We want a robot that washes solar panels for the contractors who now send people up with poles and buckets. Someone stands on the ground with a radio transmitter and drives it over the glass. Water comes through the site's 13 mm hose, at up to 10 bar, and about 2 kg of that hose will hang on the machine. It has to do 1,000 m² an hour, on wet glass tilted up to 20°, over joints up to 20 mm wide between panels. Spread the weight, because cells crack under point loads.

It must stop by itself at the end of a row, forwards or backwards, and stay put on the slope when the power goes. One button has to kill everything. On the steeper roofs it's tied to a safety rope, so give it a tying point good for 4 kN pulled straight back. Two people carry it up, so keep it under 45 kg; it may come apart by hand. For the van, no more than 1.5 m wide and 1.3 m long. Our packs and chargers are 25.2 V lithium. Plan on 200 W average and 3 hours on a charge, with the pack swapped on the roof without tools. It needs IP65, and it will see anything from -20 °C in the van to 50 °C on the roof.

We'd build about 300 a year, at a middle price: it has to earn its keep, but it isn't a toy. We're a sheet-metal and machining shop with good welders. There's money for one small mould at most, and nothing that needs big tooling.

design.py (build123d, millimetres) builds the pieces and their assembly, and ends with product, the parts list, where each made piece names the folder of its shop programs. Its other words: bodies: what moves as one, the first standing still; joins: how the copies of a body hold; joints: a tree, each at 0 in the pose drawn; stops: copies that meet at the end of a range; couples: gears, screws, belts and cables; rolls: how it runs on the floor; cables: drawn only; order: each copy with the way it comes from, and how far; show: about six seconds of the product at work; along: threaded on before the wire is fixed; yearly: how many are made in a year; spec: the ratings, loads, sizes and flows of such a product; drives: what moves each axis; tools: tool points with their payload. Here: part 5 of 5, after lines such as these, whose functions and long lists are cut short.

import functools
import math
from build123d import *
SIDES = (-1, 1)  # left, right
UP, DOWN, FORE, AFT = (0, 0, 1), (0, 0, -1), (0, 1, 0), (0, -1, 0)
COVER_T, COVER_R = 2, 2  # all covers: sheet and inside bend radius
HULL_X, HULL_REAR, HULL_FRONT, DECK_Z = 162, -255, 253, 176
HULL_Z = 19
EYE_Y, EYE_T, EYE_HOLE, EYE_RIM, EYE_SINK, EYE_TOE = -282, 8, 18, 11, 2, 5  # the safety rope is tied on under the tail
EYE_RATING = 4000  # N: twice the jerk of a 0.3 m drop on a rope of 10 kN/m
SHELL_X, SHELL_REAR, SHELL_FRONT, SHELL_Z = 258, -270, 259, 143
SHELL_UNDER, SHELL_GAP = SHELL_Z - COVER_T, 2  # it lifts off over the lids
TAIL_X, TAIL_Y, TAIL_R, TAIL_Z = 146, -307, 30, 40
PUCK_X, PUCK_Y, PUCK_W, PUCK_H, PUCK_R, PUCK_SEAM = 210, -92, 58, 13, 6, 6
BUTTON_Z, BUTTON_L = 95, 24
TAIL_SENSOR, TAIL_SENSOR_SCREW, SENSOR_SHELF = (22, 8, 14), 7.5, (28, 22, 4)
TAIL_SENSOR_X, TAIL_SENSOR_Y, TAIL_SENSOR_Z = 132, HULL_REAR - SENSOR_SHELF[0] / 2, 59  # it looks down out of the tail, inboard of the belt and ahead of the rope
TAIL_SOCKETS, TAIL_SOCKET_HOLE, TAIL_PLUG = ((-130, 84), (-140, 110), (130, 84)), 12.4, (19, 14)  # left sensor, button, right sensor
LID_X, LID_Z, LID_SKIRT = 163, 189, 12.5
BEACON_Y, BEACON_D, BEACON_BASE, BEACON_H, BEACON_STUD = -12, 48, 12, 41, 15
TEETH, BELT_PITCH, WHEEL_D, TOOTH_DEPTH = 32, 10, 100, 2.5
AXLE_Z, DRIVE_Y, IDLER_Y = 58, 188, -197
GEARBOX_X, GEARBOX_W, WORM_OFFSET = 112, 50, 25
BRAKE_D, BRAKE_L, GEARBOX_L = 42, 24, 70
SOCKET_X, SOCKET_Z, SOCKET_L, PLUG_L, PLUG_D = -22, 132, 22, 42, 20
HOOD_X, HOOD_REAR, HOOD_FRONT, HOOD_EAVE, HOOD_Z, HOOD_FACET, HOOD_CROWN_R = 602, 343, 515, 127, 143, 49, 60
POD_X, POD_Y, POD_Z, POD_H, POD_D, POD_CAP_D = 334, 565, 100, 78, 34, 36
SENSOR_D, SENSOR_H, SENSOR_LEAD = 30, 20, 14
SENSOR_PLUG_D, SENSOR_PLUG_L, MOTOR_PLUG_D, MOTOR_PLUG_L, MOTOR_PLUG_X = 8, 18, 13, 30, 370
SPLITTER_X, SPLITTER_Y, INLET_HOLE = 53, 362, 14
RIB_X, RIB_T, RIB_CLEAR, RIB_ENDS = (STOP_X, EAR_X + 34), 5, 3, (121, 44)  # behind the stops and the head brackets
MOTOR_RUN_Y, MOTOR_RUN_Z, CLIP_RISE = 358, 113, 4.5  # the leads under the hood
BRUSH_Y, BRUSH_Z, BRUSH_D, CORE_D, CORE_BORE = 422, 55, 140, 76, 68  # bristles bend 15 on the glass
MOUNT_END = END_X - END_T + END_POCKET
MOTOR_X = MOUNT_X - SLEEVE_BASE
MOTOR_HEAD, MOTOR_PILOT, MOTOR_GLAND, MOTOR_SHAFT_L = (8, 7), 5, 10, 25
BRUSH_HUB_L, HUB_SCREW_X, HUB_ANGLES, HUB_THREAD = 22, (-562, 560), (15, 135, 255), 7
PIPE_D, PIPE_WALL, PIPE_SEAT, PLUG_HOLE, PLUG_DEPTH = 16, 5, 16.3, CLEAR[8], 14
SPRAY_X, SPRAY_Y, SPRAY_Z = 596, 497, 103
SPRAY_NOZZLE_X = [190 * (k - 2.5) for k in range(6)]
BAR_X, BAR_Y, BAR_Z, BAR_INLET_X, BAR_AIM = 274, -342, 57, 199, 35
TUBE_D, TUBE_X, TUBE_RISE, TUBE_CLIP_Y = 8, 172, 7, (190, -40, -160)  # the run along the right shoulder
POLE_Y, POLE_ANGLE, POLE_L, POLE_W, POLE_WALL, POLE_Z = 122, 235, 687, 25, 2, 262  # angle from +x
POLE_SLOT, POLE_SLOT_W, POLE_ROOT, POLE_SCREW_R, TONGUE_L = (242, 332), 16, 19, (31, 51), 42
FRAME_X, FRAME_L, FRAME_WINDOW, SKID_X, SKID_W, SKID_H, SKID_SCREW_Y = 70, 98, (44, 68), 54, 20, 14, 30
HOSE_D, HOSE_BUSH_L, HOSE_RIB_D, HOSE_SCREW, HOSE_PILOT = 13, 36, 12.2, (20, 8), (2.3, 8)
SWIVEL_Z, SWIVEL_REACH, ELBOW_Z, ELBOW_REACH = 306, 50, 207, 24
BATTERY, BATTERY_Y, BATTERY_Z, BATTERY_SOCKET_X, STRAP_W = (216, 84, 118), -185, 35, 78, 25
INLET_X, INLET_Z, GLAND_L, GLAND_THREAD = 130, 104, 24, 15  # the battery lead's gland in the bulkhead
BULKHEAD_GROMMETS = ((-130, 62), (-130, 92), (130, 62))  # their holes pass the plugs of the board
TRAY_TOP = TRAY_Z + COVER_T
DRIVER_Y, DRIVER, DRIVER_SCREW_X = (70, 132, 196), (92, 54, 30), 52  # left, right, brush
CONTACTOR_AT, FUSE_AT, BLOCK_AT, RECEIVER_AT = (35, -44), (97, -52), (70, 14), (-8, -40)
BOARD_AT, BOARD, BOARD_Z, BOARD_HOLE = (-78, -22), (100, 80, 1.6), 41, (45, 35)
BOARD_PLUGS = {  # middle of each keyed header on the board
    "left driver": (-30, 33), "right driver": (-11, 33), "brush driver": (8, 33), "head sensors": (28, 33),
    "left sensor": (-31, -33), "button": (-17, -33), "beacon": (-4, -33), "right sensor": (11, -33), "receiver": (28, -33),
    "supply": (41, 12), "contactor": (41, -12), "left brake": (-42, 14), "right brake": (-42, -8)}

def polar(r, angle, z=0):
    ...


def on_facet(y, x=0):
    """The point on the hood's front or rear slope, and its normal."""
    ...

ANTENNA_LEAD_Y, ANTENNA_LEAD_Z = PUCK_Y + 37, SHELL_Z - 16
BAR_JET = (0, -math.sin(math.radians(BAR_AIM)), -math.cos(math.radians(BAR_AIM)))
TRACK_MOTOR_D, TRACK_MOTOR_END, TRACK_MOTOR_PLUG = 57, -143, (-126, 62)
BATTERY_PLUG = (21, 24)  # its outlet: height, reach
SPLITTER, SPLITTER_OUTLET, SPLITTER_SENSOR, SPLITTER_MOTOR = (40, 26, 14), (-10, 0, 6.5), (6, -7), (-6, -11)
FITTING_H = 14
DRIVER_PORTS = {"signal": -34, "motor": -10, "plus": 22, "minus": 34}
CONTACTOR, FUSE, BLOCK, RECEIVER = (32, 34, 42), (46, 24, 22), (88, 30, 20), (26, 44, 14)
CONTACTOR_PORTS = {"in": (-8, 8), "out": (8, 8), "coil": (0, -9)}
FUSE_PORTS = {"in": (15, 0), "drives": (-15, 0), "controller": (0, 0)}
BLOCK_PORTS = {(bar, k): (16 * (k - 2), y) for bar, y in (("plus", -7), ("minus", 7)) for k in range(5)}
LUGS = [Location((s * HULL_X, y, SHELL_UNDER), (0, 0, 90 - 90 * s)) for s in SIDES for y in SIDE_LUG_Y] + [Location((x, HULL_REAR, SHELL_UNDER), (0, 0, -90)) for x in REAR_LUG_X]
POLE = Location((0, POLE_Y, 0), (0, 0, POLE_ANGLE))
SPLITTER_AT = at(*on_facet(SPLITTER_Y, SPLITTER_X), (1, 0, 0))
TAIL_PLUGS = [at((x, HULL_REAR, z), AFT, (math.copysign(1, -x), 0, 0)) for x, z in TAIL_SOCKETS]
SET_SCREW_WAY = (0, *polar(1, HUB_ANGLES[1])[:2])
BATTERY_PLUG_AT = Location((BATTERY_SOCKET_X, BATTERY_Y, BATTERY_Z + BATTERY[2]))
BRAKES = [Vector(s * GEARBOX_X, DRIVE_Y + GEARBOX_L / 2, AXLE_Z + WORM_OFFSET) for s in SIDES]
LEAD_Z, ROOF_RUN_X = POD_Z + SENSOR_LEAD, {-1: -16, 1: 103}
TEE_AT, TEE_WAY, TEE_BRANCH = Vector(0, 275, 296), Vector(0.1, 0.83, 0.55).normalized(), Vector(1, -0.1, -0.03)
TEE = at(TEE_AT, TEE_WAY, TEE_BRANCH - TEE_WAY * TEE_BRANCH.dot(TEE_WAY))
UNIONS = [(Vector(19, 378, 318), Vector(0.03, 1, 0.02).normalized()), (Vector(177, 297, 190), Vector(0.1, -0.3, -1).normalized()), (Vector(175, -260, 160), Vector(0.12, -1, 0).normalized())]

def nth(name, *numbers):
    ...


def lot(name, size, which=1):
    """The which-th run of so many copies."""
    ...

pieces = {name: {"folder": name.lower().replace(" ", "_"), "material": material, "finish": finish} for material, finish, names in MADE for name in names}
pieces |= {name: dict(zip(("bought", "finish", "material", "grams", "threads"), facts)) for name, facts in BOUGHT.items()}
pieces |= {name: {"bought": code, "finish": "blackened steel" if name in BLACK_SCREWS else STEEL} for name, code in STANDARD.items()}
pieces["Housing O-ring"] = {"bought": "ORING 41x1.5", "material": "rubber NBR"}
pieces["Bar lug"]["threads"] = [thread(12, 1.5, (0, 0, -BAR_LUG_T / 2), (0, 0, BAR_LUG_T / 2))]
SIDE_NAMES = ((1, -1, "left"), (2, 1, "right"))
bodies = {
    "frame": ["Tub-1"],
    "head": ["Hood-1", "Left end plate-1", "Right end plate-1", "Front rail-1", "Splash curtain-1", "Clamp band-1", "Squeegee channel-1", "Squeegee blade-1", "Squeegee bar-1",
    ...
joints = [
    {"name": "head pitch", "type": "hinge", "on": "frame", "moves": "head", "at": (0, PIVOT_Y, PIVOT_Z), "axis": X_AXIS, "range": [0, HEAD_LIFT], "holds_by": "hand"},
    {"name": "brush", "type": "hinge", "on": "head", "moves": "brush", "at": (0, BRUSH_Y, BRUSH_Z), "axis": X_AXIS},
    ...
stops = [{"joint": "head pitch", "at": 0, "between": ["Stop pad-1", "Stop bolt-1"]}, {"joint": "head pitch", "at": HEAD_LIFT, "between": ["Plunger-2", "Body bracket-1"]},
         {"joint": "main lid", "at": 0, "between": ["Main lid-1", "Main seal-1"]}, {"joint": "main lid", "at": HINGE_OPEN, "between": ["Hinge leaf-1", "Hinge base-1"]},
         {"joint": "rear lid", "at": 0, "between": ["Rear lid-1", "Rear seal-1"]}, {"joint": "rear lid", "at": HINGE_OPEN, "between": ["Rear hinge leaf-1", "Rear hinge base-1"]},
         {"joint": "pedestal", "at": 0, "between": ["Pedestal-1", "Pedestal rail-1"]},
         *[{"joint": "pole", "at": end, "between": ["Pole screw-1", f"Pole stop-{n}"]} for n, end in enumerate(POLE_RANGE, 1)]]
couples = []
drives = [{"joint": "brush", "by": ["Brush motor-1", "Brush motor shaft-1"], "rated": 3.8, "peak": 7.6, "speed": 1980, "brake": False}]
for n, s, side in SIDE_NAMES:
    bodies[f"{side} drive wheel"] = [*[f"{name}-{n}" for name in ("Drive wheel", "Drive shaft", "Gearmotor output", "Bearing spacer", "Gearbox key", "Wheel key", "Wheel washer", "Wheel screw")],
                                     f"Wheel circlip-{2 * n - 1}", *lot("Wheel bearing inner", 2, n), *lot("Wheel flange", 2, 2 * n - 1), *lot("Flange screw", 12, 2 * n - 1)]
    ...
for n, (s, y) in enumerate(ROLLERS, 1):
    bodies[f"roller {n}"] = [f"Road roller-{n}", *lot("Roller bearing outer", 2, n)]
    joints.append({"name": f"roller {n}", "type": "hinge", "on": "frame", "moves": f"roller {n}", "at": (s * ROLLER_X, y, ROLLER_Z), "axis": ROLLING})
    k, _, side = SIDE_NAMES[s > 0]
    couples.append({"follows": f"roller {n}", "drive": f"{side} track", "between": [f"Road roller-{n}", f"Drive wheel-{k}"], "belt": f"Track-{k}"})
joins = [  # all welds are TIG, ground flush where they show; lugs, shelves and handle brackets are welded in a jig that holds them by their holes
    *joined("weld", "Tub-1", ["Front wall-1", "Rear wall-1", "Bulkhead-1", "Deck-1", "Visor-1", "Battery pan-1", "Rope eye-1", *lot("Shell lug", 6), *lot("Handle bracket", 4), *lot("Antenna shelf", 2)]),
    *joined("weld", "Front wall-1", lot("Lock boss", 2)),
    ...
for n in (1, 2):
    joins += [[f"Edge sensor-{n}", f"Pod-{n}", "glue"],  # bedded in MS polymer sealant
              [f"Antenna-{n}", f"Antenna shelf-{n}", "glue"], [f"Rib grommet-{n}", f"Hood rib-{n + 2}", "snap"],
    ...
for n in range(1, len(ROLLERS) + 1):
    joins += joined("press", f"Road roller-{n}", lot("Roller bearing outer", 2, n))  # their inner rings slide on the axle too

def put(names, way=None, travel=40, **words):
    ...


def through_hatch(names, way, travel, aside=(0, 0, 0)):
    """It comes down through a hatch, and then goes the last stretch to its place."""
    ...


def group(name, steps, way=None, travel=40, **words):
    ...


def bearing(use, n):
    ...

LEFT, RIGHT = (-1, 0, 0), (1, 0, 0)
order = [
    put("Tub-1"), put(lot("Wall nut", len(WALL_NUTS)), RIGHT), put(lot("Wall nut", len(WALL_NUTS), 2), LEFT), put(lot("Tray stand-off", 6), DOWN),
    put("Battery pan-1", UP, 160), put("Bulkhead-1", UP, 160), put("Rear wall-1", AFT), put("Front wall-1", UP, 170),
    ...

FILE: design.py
for n, s, side in SIDE_NAMES:
    out, back, key_way = (s, 0, 0), (-s, 0, 0), (0, s, 0)
    drive, idle, six = 2 * n - 1, 2 * n, range(6 * n - 5, 6 * n + 1)
    rollers = [step for k in six for step in group(f"roller {k}", [put(f"Road roller-{k}"), put(bearing("Roller", 2 * k - 1), back), put(f"Roller axle-{k}", out, 70), put(bearing("Roller", 2 * k), out),
                                                              put(f"Roller ring-{2 * k - 1}", back), put(f"Roller ring-{2 * k}", out)], out)]
    order += [
        put(f"Body bracket-{n}", out), put(lot("Bracket screw", 3, n), out),
        *group(f"{side} slider", [put(f"Idler slider-{n}"), put(f"Idler axle-{n}", back, 95)], out),
        put(lot("Slider washer", 2, n), out), put(lot("Slider screw", 2, n), out),  # left loose, with the slider at its forward end
        put(lot("Track spacer", 3, n), out),
        *group(f"{side} roller frame", [put(f"Track plate-{2 * n - 1}"), *rollers, put(nth("Roller screw", *[2 * k - 1 for k in six]), back), put(lot("Track post", 3, n), out),
                                        put(f"Track plate-{2 * n}", out), put(nth("Roller screw", *[2 * k for k in six]) + lot("Post screw", 3, n), out)], out),
        *[through_hatch(lot(name, 3, n), back, 62, (0, 30, 0)) for name in ("Large seal", "Post bolt")],
        *group(f"{side} drive cartridge", [put(f"Bearing housing-{n}"), put(bearing("Wheel", 2 * n), back), put(f"Bearing spacer-{n}", back), put(bearing("Wheel", 2 * n - 1), back),
                                           put(f"Shaft seal-{n}", out), put(f"Drive shaft-{n}", out, 100), put(f"Wheel circlip-{drive}", back, 60),
                                           put(f"Gearbox key-{n}", key_way, 10), put(f"Wheel key-{n}", key_way, 10), put(f"Housing O-ring-{n}", out, 70)], path=[(-s * 110, 0, 0), (0, 0, 170)]),
        put([f"Track gearmotor-{n}", f"Gearmotor output-{n}", f"Track brake-{n}"], path=[(-s * 60, 0, 0), (0, -30, 0), (0, 0, 170)]),
        put(lot("Small seal", 4, n), out), put(lot("Housing screw", 4, n), out),
        *group(f"{side} drive wheel", [put(f"Drive wheel-{n}"), put(f"Wheel flange-{2 * drive - 1}", back), put(lot("Flange screw", 6, 2 * drive - 1), back)], out, 60),
        put(f"Wheel washer-{n}", out), put(f"Wheel screw-{n}", out),
        *group(f"{side} idler", [put(f"Idler wheel-{n}"), put(bearing("Idler", 2 * n - 1), back), put(bearing("Idler", 2 * n), out), put(f"Wheel flange-{2 * idle - 1}", back),
                                 put(lot("Flange screw", 6, 2 * idle - 1), back)], out, 80),
        put(f"Wheel circlip-{idle}", out), put(f"Track-{n}", out, 80),
        put(f"Jack screw-{n}", AFT),  # the idler is pushed back to meet it; it tensions the belt to 150 N, and the slider's screws are tightened through the idler
        put(nth("Wheel flange", 2 * drive, 2 * idle), out), put(lot("Flange screw", 6, 2 * drive) + lot("Flange screw", 6, 2 * idle), out)]
order += [
    *group("electronics", [put("Electronics tray-1"), put(lot("Board stand-off", 4) + lot("Tray nut", 12), DOWN), put([*lot("Motor driver", 3), "Contactor-1", "Fuse holder-1", "Terminal block-1", "Receiver-1"], UP),
                           put(lot("Unit screw", 12), UP), put("Controller board-1", UP), put(lot("Board screw", 4), UP)], UP, 170),
    put(lot("Tray screw", 6), UP),
    put(["Main seal-1", "Rear seal-1"], UP),
    put(lot("Battery pad", 2), UP, 170), put("Battery-1", UP, 160), put("Battery strap-1", in_place="tied"), put("Battery plug-1", UP),
    *group("main lid", [put("Main lid-1"), put("Rail plate-1", UP), put(lot("Pedestal rail", 2), UP), put("Lid doubler-1", DOWN), put(lot("Small seal", 4, 3), DOWN),
                        put(lot("Rail frame screw", 4), DOWN), put(["Beacon base-1", "Beacon dome-1"], UP), put("Panel nut-4", DOWN),
                        *[put([f"Hinge base-{k}", f"Hinge leaf-{k}"], AFT) for k in (1, 2)], put(lot("Leaf screw", 4), AFT), put(lot("Leaf nut", 4), FORE, 15)], UP, 50),
    put(lot("Hinge screw", 4), UP), put(lot("Lock seal", 2), FORE), put(lot("Lock screw", 2), FORE),
    *group("shell", [put("Shell top-1"), put("Tail wall-1", DOWN), put("Left skirt-1", LEFT), put("Right skirt-1", RIGHT), put("Power button-1", AFT), put("Panel nut-3", FORE),
                     put("Button plug-1", FORE, 15), put(lot("Bar lug", 2), AFT), put(lot("Bar lug screw", 4), FORE)], UP, 210),
    put(lot("Shell screw", len(LUGS)), UP), *[put([f"Handle-{n}", *lot("Handle foot", 2, n)], UP) for n in (1, 2)], put(lot("Handle screw", 4), UP),
    *group("rear lid", [put("Rear lid-1"), put("Latch rib-1", DOWN), *[put([f"Rear hinge base-{k}", f"Rear hinge leaf-{k}"], FORE) for k in (1, 2)],
                        put(lot("Leaf screw", 4, 2), FORE), put(lot("Leaf nut", 4, 2), AFT, 15)], UP),
    put(lot("Hinge screw", 4, 2), UP), put("Lock seal-3", AFT), put("Latch screw-1", AFT), put("Head plug-1", FORE, 15),
    *group("head", [
        put("Hood-1"), put(lot("Hood nut", 6) + lot("Ear nut", 8), FORE, 15), put(lot("Hood nut", 6, 2), AFT, 15),
        put(lot("Hood rib", 4), DOWN, 110), put(lot("Rib grommet", 2), RIGHT, 15),
        put([*lot("Cable clip", 2), "Plug clip-1"], FORE, 15), put(nth("Cable clip", 3, 4, 5, 6), AFT, 15), put(nth("Cable clip", 7, 8), DOWN, 15),
        *[step for n, s, side in SIDE_NAMES for step in group(f"{side} pod bracket", [put(f"Pod bracket-{n}"), put(f"Pod foot-{n}", (s, 0, 0))], FORE)],
        put(lot("Pod bracket screw", 4) + lot("Lead bush", 2), AFT, 25),
        *[step for n, s, side in SIDE_NAMES for step in group(f"{side} pod", [put(f"Pod-{n}"), put(f"Edge sensor-{n}", DOWN)], FORE)], put(lot("Pod screw", 2), UP),
        put("Cable splitter-1", -on_facet(SPLITTER_Y)[1], 20), put("Sensor plug-1", LEFT, 10), put("Sensor plug-2", RIGHT, 10), put("Motor socket-1", LEFT, 25), put("Motor plug-1", RIGHT, 15),
        put("Tube grommet-1", on_facet(SPRAY_Y)[1], 15),
        *[step for n, s, side in SIDE_NAMES for step in group(f"{side} head bracket", [put(f"Head bracket-{n}"), put(lot("Weld nut", 2, n), (s, 0, 0))], AFT)],
        put(lot("Ear screw", 8), AFT),
        put(lot("Squeegee post", 6), AFT), *group("squeegee", [put("Squeegee bar-1"), put("Squeegee blade-1", AFT), put("Squeegee channel-1", AFT), put(lot("Squeegee screw", 10), AFT)], DOWN, 70),
        put(lot("Stop pad", 2), AFT), put(lot("Squeegee bolt", 2) + lot("Pad screw", 4), AFT),
        *group("spray pipe", [put("Spray pipe-1"), put(lot("Nozzle", 6), DOWN), put("Tube fitting-1", UP)], DOWN, 90),
        put("Left end plate-1", LEFT), put("Right end plate-1", RIGHT), put(lot("End screw", 6), AFT), put(nth("End screw", 7, 8, 9, 10), FORE),
        *group("brush", [
            put("Roller brush-1"),
            *group("idle end", [put("Idle hub-1"), put(bearing("Wheel", 5), LEFT), put("Brush stub-1", LEFT), put("Wheel circlip-5", RIGHT)], LEFT),
            *group("brush drive", [put("Motor mount-1"), put(bearing("Brush", 1), LEFT), put("Bearing hub-1", LEFT), put("Motor sleeve-1", LEFT),
                                   put(["Brush motor-1", "Brush motor shaft-1"], LEFT, 120), put(lot("Motor screw", 4), RIGHT),
                                   put("Drive hub-1", LEFT), put("Set screw-1", SET_SCREW_WAY)], RIGHT, 230),
            *[put(lot(name, 2, k), (0, *polar(1, a)[:2]), 50) for k, a in enumerate(HUB_ANGLES, 1) for name in ("Hub washer", "Hub screw")]], DOWN, 150),
        put([*lot("Mount screw", 3), "Pipe plug-1"], LEFT), put([*lot("Mount screw", 3, 2), "Pipe plug-2"], RIGHT),
        put("Front rail-1", DOWN, 90), put(lot("Pod foot screw", 2) + lot("Rail top screw", 2), UP), put(lot("Rail sleeve", 6), FORE),
        put("Splash curtain-1", DOWN, 90), put("Clamp band-1", DOWN, 90), put(lot("Rail screw", 6), FORE),
        put(lot("Band screw", 3) + lot("Black band screw", 2), LEFT), put(lot("Band screw", 3, 2) + lot("Black band screw", 2, 2), RIGHT)], FORE, 80),
    put(lot("Plunger", 2), LEFT), put(lot("Plunger", 2, 2), RIGHT),
    *group("rinse bar", [put("Rinse bar-1"), put(lot("Bar arm", 2), FORE), put("Bar plug-1", LEFT), put("Bar plug-2", RIGHT), put(nth("Nozzle", *range(7, 14)), BAR_JET), put("Tube fitting-2", UP)], AFT, 50),
    put("Plunger nut-1", LEFT), put("Plunger nut-2", RIGHT), put("Plunger-5", LEFT), put("Plunger-6", RIGHT),
    *group("pole", [
        put("Pedestal-1"), put("Spindle-1", UP), put("Spindle nut-1", DOWN), put("Feed elbow-1", DOWN), put(lot("Pole stop", 2), UP),
        *group("pole arm", [put("Pole hub-1"), put("Pole bush-1", DOWN), put("Pole bush-2", UP), put("Pole-1", polar(1, POLE_ANGLE), 60), put(lot("Pole screw", 2), DOWN),
                            put("Slot liner-1", UP), put("Hose bush-1", polar(1, POLE_ANGLE), 50), put(lot("Hose bush screw", 2), DOWN)], UP),
        put("Pole circlip-1", UP), put(["Swivel stem-1", "Swivel elbow-1"], UP)], UP),
    put(lot("Thumb screw", 2), UP), put(["Tube tee-1", *lot("Tube strainer", 2), "Tube union-1", *lot("Tube clip", 3)], UP)]


# ---------------------------------------------------------------- cables and tubes
def cable(d, finish, through):
    return {"d": d, "finish": finish, "through": [[body, list(Vector(point)), list(Vector(way).normalized())] for body, point, way in through]}


def laid(d, corners, body="frame", finish="black rubber"):
    """A lead along straight runs, bent at each corner to 3.4 diameters. body: one name, or one for each corner."""
    on, p = [body] * len(corners) if isinstance(body, str) else body, [Vector(c) for c in corners]
    through = [(on[0], p[0], p[1] - p[0])]
    for k in range(1, len(p) - 1):
        a, b = (p[k] - p[k - 1]).normalized(), (p[k + 1] - p[k]).normalized()
        reach = 3.4 * d * math.tan(math.radians(a.get_angle(b)) / 2)
        through += [(on[k], p[k] - a * reach, a), (on[k], p[k] + b * reach, b)]
    return cable(d, finish, through + [(on[-1], p[-1], p[-1] - p[-2])])


def arched(d, a, b, top, finish="black rubber", by=()):
    return laid(d, [a, *[(*p[:2], top) for p in (a, *by, b)], b], finish=finish)


def draped(d, finish, stations):
    """A hose through (body, point) stations; a third item fixes its direction there."""
    p = [Vector(s[1]) for s in stations]
    ways = [(p[min(k + 1, len(p) - 1)] - p[k]) + (p[k] - p[max(k - 1, 0)]) for k in range(len(p))]
    return cable(d, finish, [(s[0], point, s[2] if len(s) > 2 else way) for s, point, way in zip(stations, p, ways)])


def coiled(start, end, r, turns):
    """Stations of a retractile lead that runs toward -x, from the top of its first turn to the bottom of its last."""
    steps = round(4 * turns)
    a, b = Vector(start) - (0, 0, r), Vector(end) + (0, 0, r)
    return [("frame", a + (b - a) * k / steps + (0, *polar(r, 90 - 90 * k)[:2]), (b - a) / steps + (0, *polar(r * math.pi / 2, -90 * k)[:2])) for k in range(steps + 1)]


def threaded(centre, way):
    """A tube's stations at both mouths of a push-in fitting."""
    return [("frame", centre + way * reach, way) for reach in (-20, 20)]


def port(place, size, spot):
    return (place[0] + spot[0], place[1] + spot[1], TRAY_TOP + size[2])


def header(name):
    return (BOARD_AT[0] + BOARD_PLUGS[name][0], BOARD_AT[1] + BOARD_PLUGS[name][1], BOARD_Z + BOARD[2])


def driver(k, name):
    return port((0, DRIVER_Y[k]), DRIVER, (DRIVER_PORTS[name], 0))


def bus(bar, k):
    return port(BLOCK_AT, BLOCK, BLOCK_PORTS[bar, k])


def above(point, z):
    return (*point[:2], z)


def on_pole(r, z):
    return (POLE * Location((r, 0, z))).position


def on_splitter(x, y, z):
    return (SPLITTER_AT * Location((x, y, z))).position


def outlet(place, size):
    """Where the lead leaves an angled plug."""
    return (place * Location((size[1], 0, size[0]))).position


RED, TUBE = "red plastic", "#e8eef0 plastic"
SOCKET_END, TAIL_SOCKET_END, BUTTON_LEAD_Y = HULL_FRONT - SOCKET_L, HULL_REAR + 15, TAIL_Y + BUTTON_L + 2
PACK_OUT, TAIL_OUT = outlet(BATTERY_PLUG_AT, BATTERY_PLUG), [outlet(place, TAIL_PLUG) for place in TAIL_PLUGS]
TAIL_LOOP_X, REAR_RUN_Y = 102, HOOD_REAR + COVER_T + CLIP_RISE
MOTOR_RISER_X = MOUNT_END - 3.5
ROOF_RUN_Z, FRONT_RUN_Y = HOOD_Z - COVER_T - CLIP_RISE, HOOD_FRONT - COVER_T - CLIP_RISE
FUSE_IN, FUSE_OUT, FUSE_AUX = (port(FUSE_AT, FUSE, FUSE_PORTS[k]) for k in ("in", "drives", "controller"))
RELAY_IN, RELAY_OUT, RELAY_COIL = (port(CONTACTOR_AT, CONTACTOR, CONTACTOR_PORTS[k]) for k in ("in", "out", "coil"))
HOSE_FALL = [(-423, -462, 215), (-458, -462, 165), (-511, -451, 104), (-569, -425, 50), (-617, -376, 20)]
HOSE_COIL = [(-645, -292, 7), (-647, -195, 7), (-615, -116, 7), (-538, -52, 7), (-468, -42, 7), (-395, -101, 7), (-382, -214, 7), (-420, -311, 7), (-515, -359, 7), (-620, -332, 20),
             (-699, -263, 7), (-721, -157, 7), (-688, -59, 7), (-601, 2, 7), (-477, -18, 7), (-376, -143, 20), (-392, -307, 20), (-503, -389, 7), (-625, -366, 34), (-722, -263, 20),
             (-747, -135, 7), (-694, -36, 20), (-597, -30, 20), (-535, -68, 20), (-552, -122, 20), (-639, -184, 20), (-759, -232, 33), (-857, -265, 7)]

# Supply rails
#   25.2 V drives: battery (40 A protection) > plug on top of the pack > 30 A fuse > 40 A contactor > plus bar, 4 mm2 > three drivers, 2.5 mm2 each; back by the minus bar.
#   25.2 V control, 0.7 A: battery > 2 A fuse > controller > power button, 0.34 mm2; back by the minus bar. The contactor's coil and both brakes hang on the button,
#     which so cuts all drives and lets the brakes close. So does a flat battery, a blown fuse or loss of radio. Beacon and tail sensors are on this rail too.
#   5 V, 0.3 A: the controller's converter > microcontroller, receiver and the two pod sensors.
# Track motors: 5 A, 10 A peak; phases and Hall wires in one cable from each driver. Brakes: 0.2 A each, from a switch on the controller.
# Brush motor: 7.5 A, 15 A peak; driver > head socket > splitter > inline plug > motor. Its thermistor and the pod sensors share the head's plug and end at the controller,
#   which stops the brush at 100 C. The roller drops 150 on its lead, out of two snap clips, and is then unplugged.
# Tail sensors and button plug into the rear wall; the button's lead is retractile, 430 long, and follows the shell as that is lifted off.
# These, beacon, brakes, contactor coil, receiver and each driver's speed, direction, enable and tacho lines have a keyed header on the controller.
#   The button's is the one latching Micro-Fit 3.0, so its lead and a load's can't change places. At the rear wall it takes the pins of a sensor's plus and edge line.
#   No plug fits a header of another voltage. Each edge and thermistor line passes 10k, 100 nF and a 5.1 V clamp, and so bears a short to the full pack's 29 V.
#   The controller stops at an edge that lasts for 30 of travel, and so passes the 20 wide joints between panels when they are crossed within 48 degrees of square.
#   One that runs lengthwise under a sensor may still stop it.
cables = [
    *[laid(4, [PACK_OUT + (0, -e, 0), (INLET_X + e, BATTERY_Y - e, PACK_OUT.Z), (INLET_X + e, BATTERY_Y - e, INLET_Z), (INLET_X + e, end[1], INLET_Z), above(end, 72), end], finish=colour)
      for e, end, colour in ((-2.1, FUSE_IN, RED), (2.1, bus("minus", 4), "black plastic"))],
    arched(4, FUSE_OUT, RELAY_IN, 104, RED), arched(4, RELAY_OUT, bus("plus", 0), 92, RED),
    *[arched(3, bus("plus", 1 + k), driver(k, "plus"), 80 + 8 * k, RED) for k in range(3)],
    *[arched(3, bus("minus", 1 + k), driver(k, "minus"), 84 + 8 * k) for k in range(3)],
    arched(1.5, FUSE_AUX, tuple(Vector(header("supply")) - (0, 2, 0)), 82, RED), arched(1.5, bus("minus", 0), tuple(Vector(header("supply")) + (0, 2, 0)), 70),
    arched(3, header("contactor"), RELAY_COIL, 90),
    *[arched(3, header(name), driver(k, "signal"), 80 + 5 * k, "grey plastic") for k, name in enumerate(("left driver", "right driver", "brush driver"))],
    *[arched(6, driver(k, "motor"), (s * GEARBOX_X, DRIVE_Y + TRACK_MOTOR_PLUG[0], AXLE_Z + TRACK_MOTOR_PLUG[1]), 144) for k, s in enumerate(SIDES)],
    *[arched(3, tuple(point + (0, BRAKE_L / 2, BRAKE_D / 2)), header(name), 130, "grey plastic", [(x, 200), (x, y)])
      for point, name, x, y in zip(BRAKES, ("left brake", "right brake"), (-132, 86), (30, header("right brake")[1]))],
    laid(6, [driver(2, "motor"), above(driver(2, "motor"), 92), (SOCKET_X - 4, DRIVER_Y[2], SOCKET_Z), (SOCKET_X - 4, SOCKET_END, SOCKET_Z)]),
    laid(3, [header("head sensors"), above(header("head sensors"), SOCKET_Z), (SOCKET_X + 4, 170, SOCKET_Z), (SOCKET_X + 4, SOCKET_END, SOCKET_Z)], finish="grey plastic"),
    *[arched(1.5, tuple(Vector(header("receiver")) + (2.5 * (k - 0.5), 0, 0)), port(RECEIVER_AT, RECEIVER, (2.5 * k, 12)), 66, colour)
      for k, colour in zip((-1, 0, 1), (RED, "black plastic", "white plastic"))],
    *[laid(3, [(s * PUCK_X, PUCK_Y, SHELL_UNDER), (s * PUCK_X, PUCK_Y, ANTENNA_LEAD_Z), (s * (HULL_X + 18), ANTENNA_LEAD_Y, ANTENNA_LEAD_Z),
               above(port(RECEIVER_AT, RECEIVER, (6 * s, -15)), ANTENNA_LEAD_Z), port(RECEIVER_AT, RECEIVER, (6 * s, -15))]) for s in SIDES],
    *[laid(3, [(x, TAIL_SOCKET_END, z), (x, -215, z), (u, -135, v), (u, -80, v), (header(name)[0], -80, v), above(header(name), v), header(name)], finish="grey plastic")
      for (x, z), (u, v), name in zip(TAIL_SOCKETS, BULKHEAD_GROMMETS, ("left sensor", "button", "right sensor"))],
    *[laid(3, [*[(s * x, end.Y, TAIL_SENSOR_Z + 3) for x in (TAIL_SENSOR_X - TAIL_SENSOR[1], TAIL_LOOP_X)], (s * TAIL_LOOP_X, end.Y, end.Z), end]) for s, end in zip(SIDES, TAIL_OUT[::2])],
    draped(3, "black rubber", [("frame", (-10, BUTTON_LEAD_Y, BUTTON_Z), LEFT), *coiled((-23, BUTTON_LEAD_Y + 11, BUTTON_Z), (-80, BUTTON_LEAD_Y + 11, BUTTON_Z), 11, 5.5),
                               ("frame", (-93, BUTTON_LEAD_Y, BUTTON_Z), LEFT), ("frame", TAIL_OUT[1], LEFT)]),
    laid(3, [(0, BEACON_Y, LID_Z - BEACON_STUD), (0, BEACON_Y, 158), (0, -60, 158), (-45, -60, 158), (-45, 40, 145), (header("beacon")[0], 40, 120), above(header("beacon"), 110), header("beacon")],
         ["main lid"] * 3 + ["frame"] * 5, "grey plastic"),
    draped(7, "black rubber", [("frame", (SOCKET_X, HULL_FRONT + PLUG_L, SOCKET_Z), FORE), ("head", (SOCKET_X + 18, 340, 138)), ("head", on_splitter(*SPLITTER_OUTLET), RIGHT)]),

    draped(6, "black rubber", [("head", on_splitter(SPLITTER[0] / 2, *SPLITTER_MOTOR), RIGHT), *[("head", (x, MOTOR_RUN_Y, MOTOR_RUN_Z), RIGHT) for x in (RIB_X[0] - 8, MOTOR_PLUG_X - MOTOR_PLUG_L)]]),
    laid(6, [*[(x, y, MOTOR_RUN_Z) for x, y in ((MOTOR_PLUG_X + MOTOR_PLUG_L, MOTOR_RUN_Y), (415, MOTOR_RUN_Y), (455, REAR_RUN_Y), (578, REAR_RUN_Y), (MOTOR_RISER_X, BRUSH_Y))],
             (MOTOR_RISER_X, BRUSH_Y, BRUSH_Z), (MOTOR_X + MOTOR_GLAND, BRUSH_Y, BRUSH_Z)], "head"),
    *[laid(3, [on_splitter(s * (SPLITTER[0] / 2 + SENSOR_PLUG_L), *SPLITTER_SENSOR), on_splitter(x - SPLITTER_X, *SPLITTER_SENSOR), (x, 400, ROOF_RUN_Z), (x, 462, ROOF_RUN_Z),
               (x, FRONT_RUN_Y, LEAD_Z), (s * (POD_X - 38), FRONT_RUN_Y, LEAD_Z), (s * (POD_X - 18), SPRAY_Y, LEAD_Z + 1), (s * POD_X, SPRAY_Y, LEAD_Z), (s * POD_X, POD_Y - SENSOR_D / 2, LEAD_Z)], "head")
      for s, x in ROOF_RUN_X.items()],
    # Water: hose > swivel > spindle > tee > a strainer in each branch > spray pipe and rinse bar; 8 x 6 tube, bought for 16 bar at 50 C. The 13 nozzles pass 4 L/min at 3 bar, 8 at 10; the tap is at the far end of the hose.
    draped(TUBE_D, TUBE, [*[("pedestal", (0, POLE_Y + y, ELBOW_Z), FORE) for y in (ELBOW_REACH, FRAME_L / 2 + 2)], ("pedestal", (-4, 226, 252)),
                          *[("pedestal", TEE_AT - TEE_WAY * reach, TEE_WAY) for reach in (20, 5)]]),
    draped(TUBE_D, TUBE, [*[("frame", TEE_AT + TEE_WAY * reach, TEE_WAY) for reach in (-4, 20)], *threaded(*UNIONS[0]),
                          ("head", (0, SPRAY_Y, HOOD_Z), DOWN), ("head", (0, SPRAY_Y, SPRAY_Z + PIPE_D / 2 + FITTING_H), DOWN)]),
    draped(TUBE_D, TUBE, [("frame", (TEE * Location((23, 0, 0))).position, TEE_BRANCH), ("frame", (118, 303, 268)), *threaded(*UNIONS[1]),
                     *[("frame", (TUBE_X, y, SHELL_Z + TUBE_RISE), AFT) for y in (245, -180)], *threaded(*UNIONS[2]), ("frame", (192, -328, 132)), ("frame", (BAR_INLET_X, BAR_Y, BAR_Z + PIPE_D / 2 + FITTING_H), DOWN)]),
    draped(HOSE_D, "#f59a23 plastic", [("pole", on_pole(SWIVEL_REACH, SWIVEL_Z), polar(1, POLE_ANGLE)), ("pole", on_pole(200, 295)), ("pole", on_pole(sum(POLE_SLOT) / 2, POLE_Z + 11), polar(1, POLE_ANGLE, -0.3)),
                                   ("pole", on_pole(POLE_SLOT[1] + 20, POLE_Z), polar(1, POLE_ANGLE)), ("pole", on_pole(POLE_L - 6, POLE_Z), polar(1, POLE_ANGLE)),
                                   *[("pole", point) for point in HOSE_FALL + HOSE_COIL]])]


def water(inlet, outlet, bore):
    return {"of": "water", "bar": 10, "in": tuple(inlet), "out": tuple(outlet), "bore": bore}


def travelled(mm):
    turn = 360 * mm / (TEETH * BELT_PITCH)
    return {"roll": mm, "left track": turn, "right track": turn}


product = {
    "name": "Tracked solar panel washing robot",
    "yearly": 300,
    "pieces": pieces, "bodies": bodies, "joins": joins, "joints": joints, "stops": stops, "couples": couples, "drives": drives, "cables": cables, "order": order,
    "rolls": {"along": FORE, "wheels": []},
    "tools": [{"on": "Pole-1", "at": tuple(on_pole(POLE_L, POLE_Z)), "payload_kg": 2}],
    "show": [{"move": {"head pitch": 12}, "seconds": 0.7}, {"move": {"head pitch": 0, "brush": 720}, "seconds": 0.8},
             {"move": travelled(480) | {"brush": 4320, "pole": 20}, "seconds": 2.5, "steady": True},
             {"move": travelled(0) | {"brush": 7200, "pole": -10}, "seconds": 2, "steady": True}],
    "spec": {"grams": 34000, "size": [1223, None, None], "volts": 25.2, "watts": 200, "ip": 65, "run_hours": 3,
             "loads": [{"on": "Pole-1", "newtons": 20, "way": DOWN, "at": tuple(on_pole(POLE_L, POLE_Z))}, {"in": "Spray pipe-1", "bar": 10}, {"in": "Rinse bar-1", "bar": 10},
                       {"on": "Rope eye-1", "newtons": EYE_RATING, "way": AFT, "at": (0, EYE_Y - EYE_HOLE / 2, HULL_Z + EYE_T / 2)}],
             "flows": [water(on_pole(SWIVEL_REACH - 2, SWIVEL_Z), (0, POLE_Y + ELBOW_REACH - 2, ELBOW_Z), 5),
                       water((0, SPRAY_Y, SPRAY_Z + PIPE_D / 2 + FITTING_H - 2), (SPRAY_NOZZLE_X[0], SPRAY_Y, SPRAY_Z - PIPE_D / 2 - 2), 2),
                       water((BAR_INLET_X, BAR_Y, BAR_Z + PIPE_D / 2 + FITTING_H - 2), Vector(0, BAR_Y, BAR_Z) + Vector(BAR_JET) * (PIPE_D / 2 + 2), 2)]}}
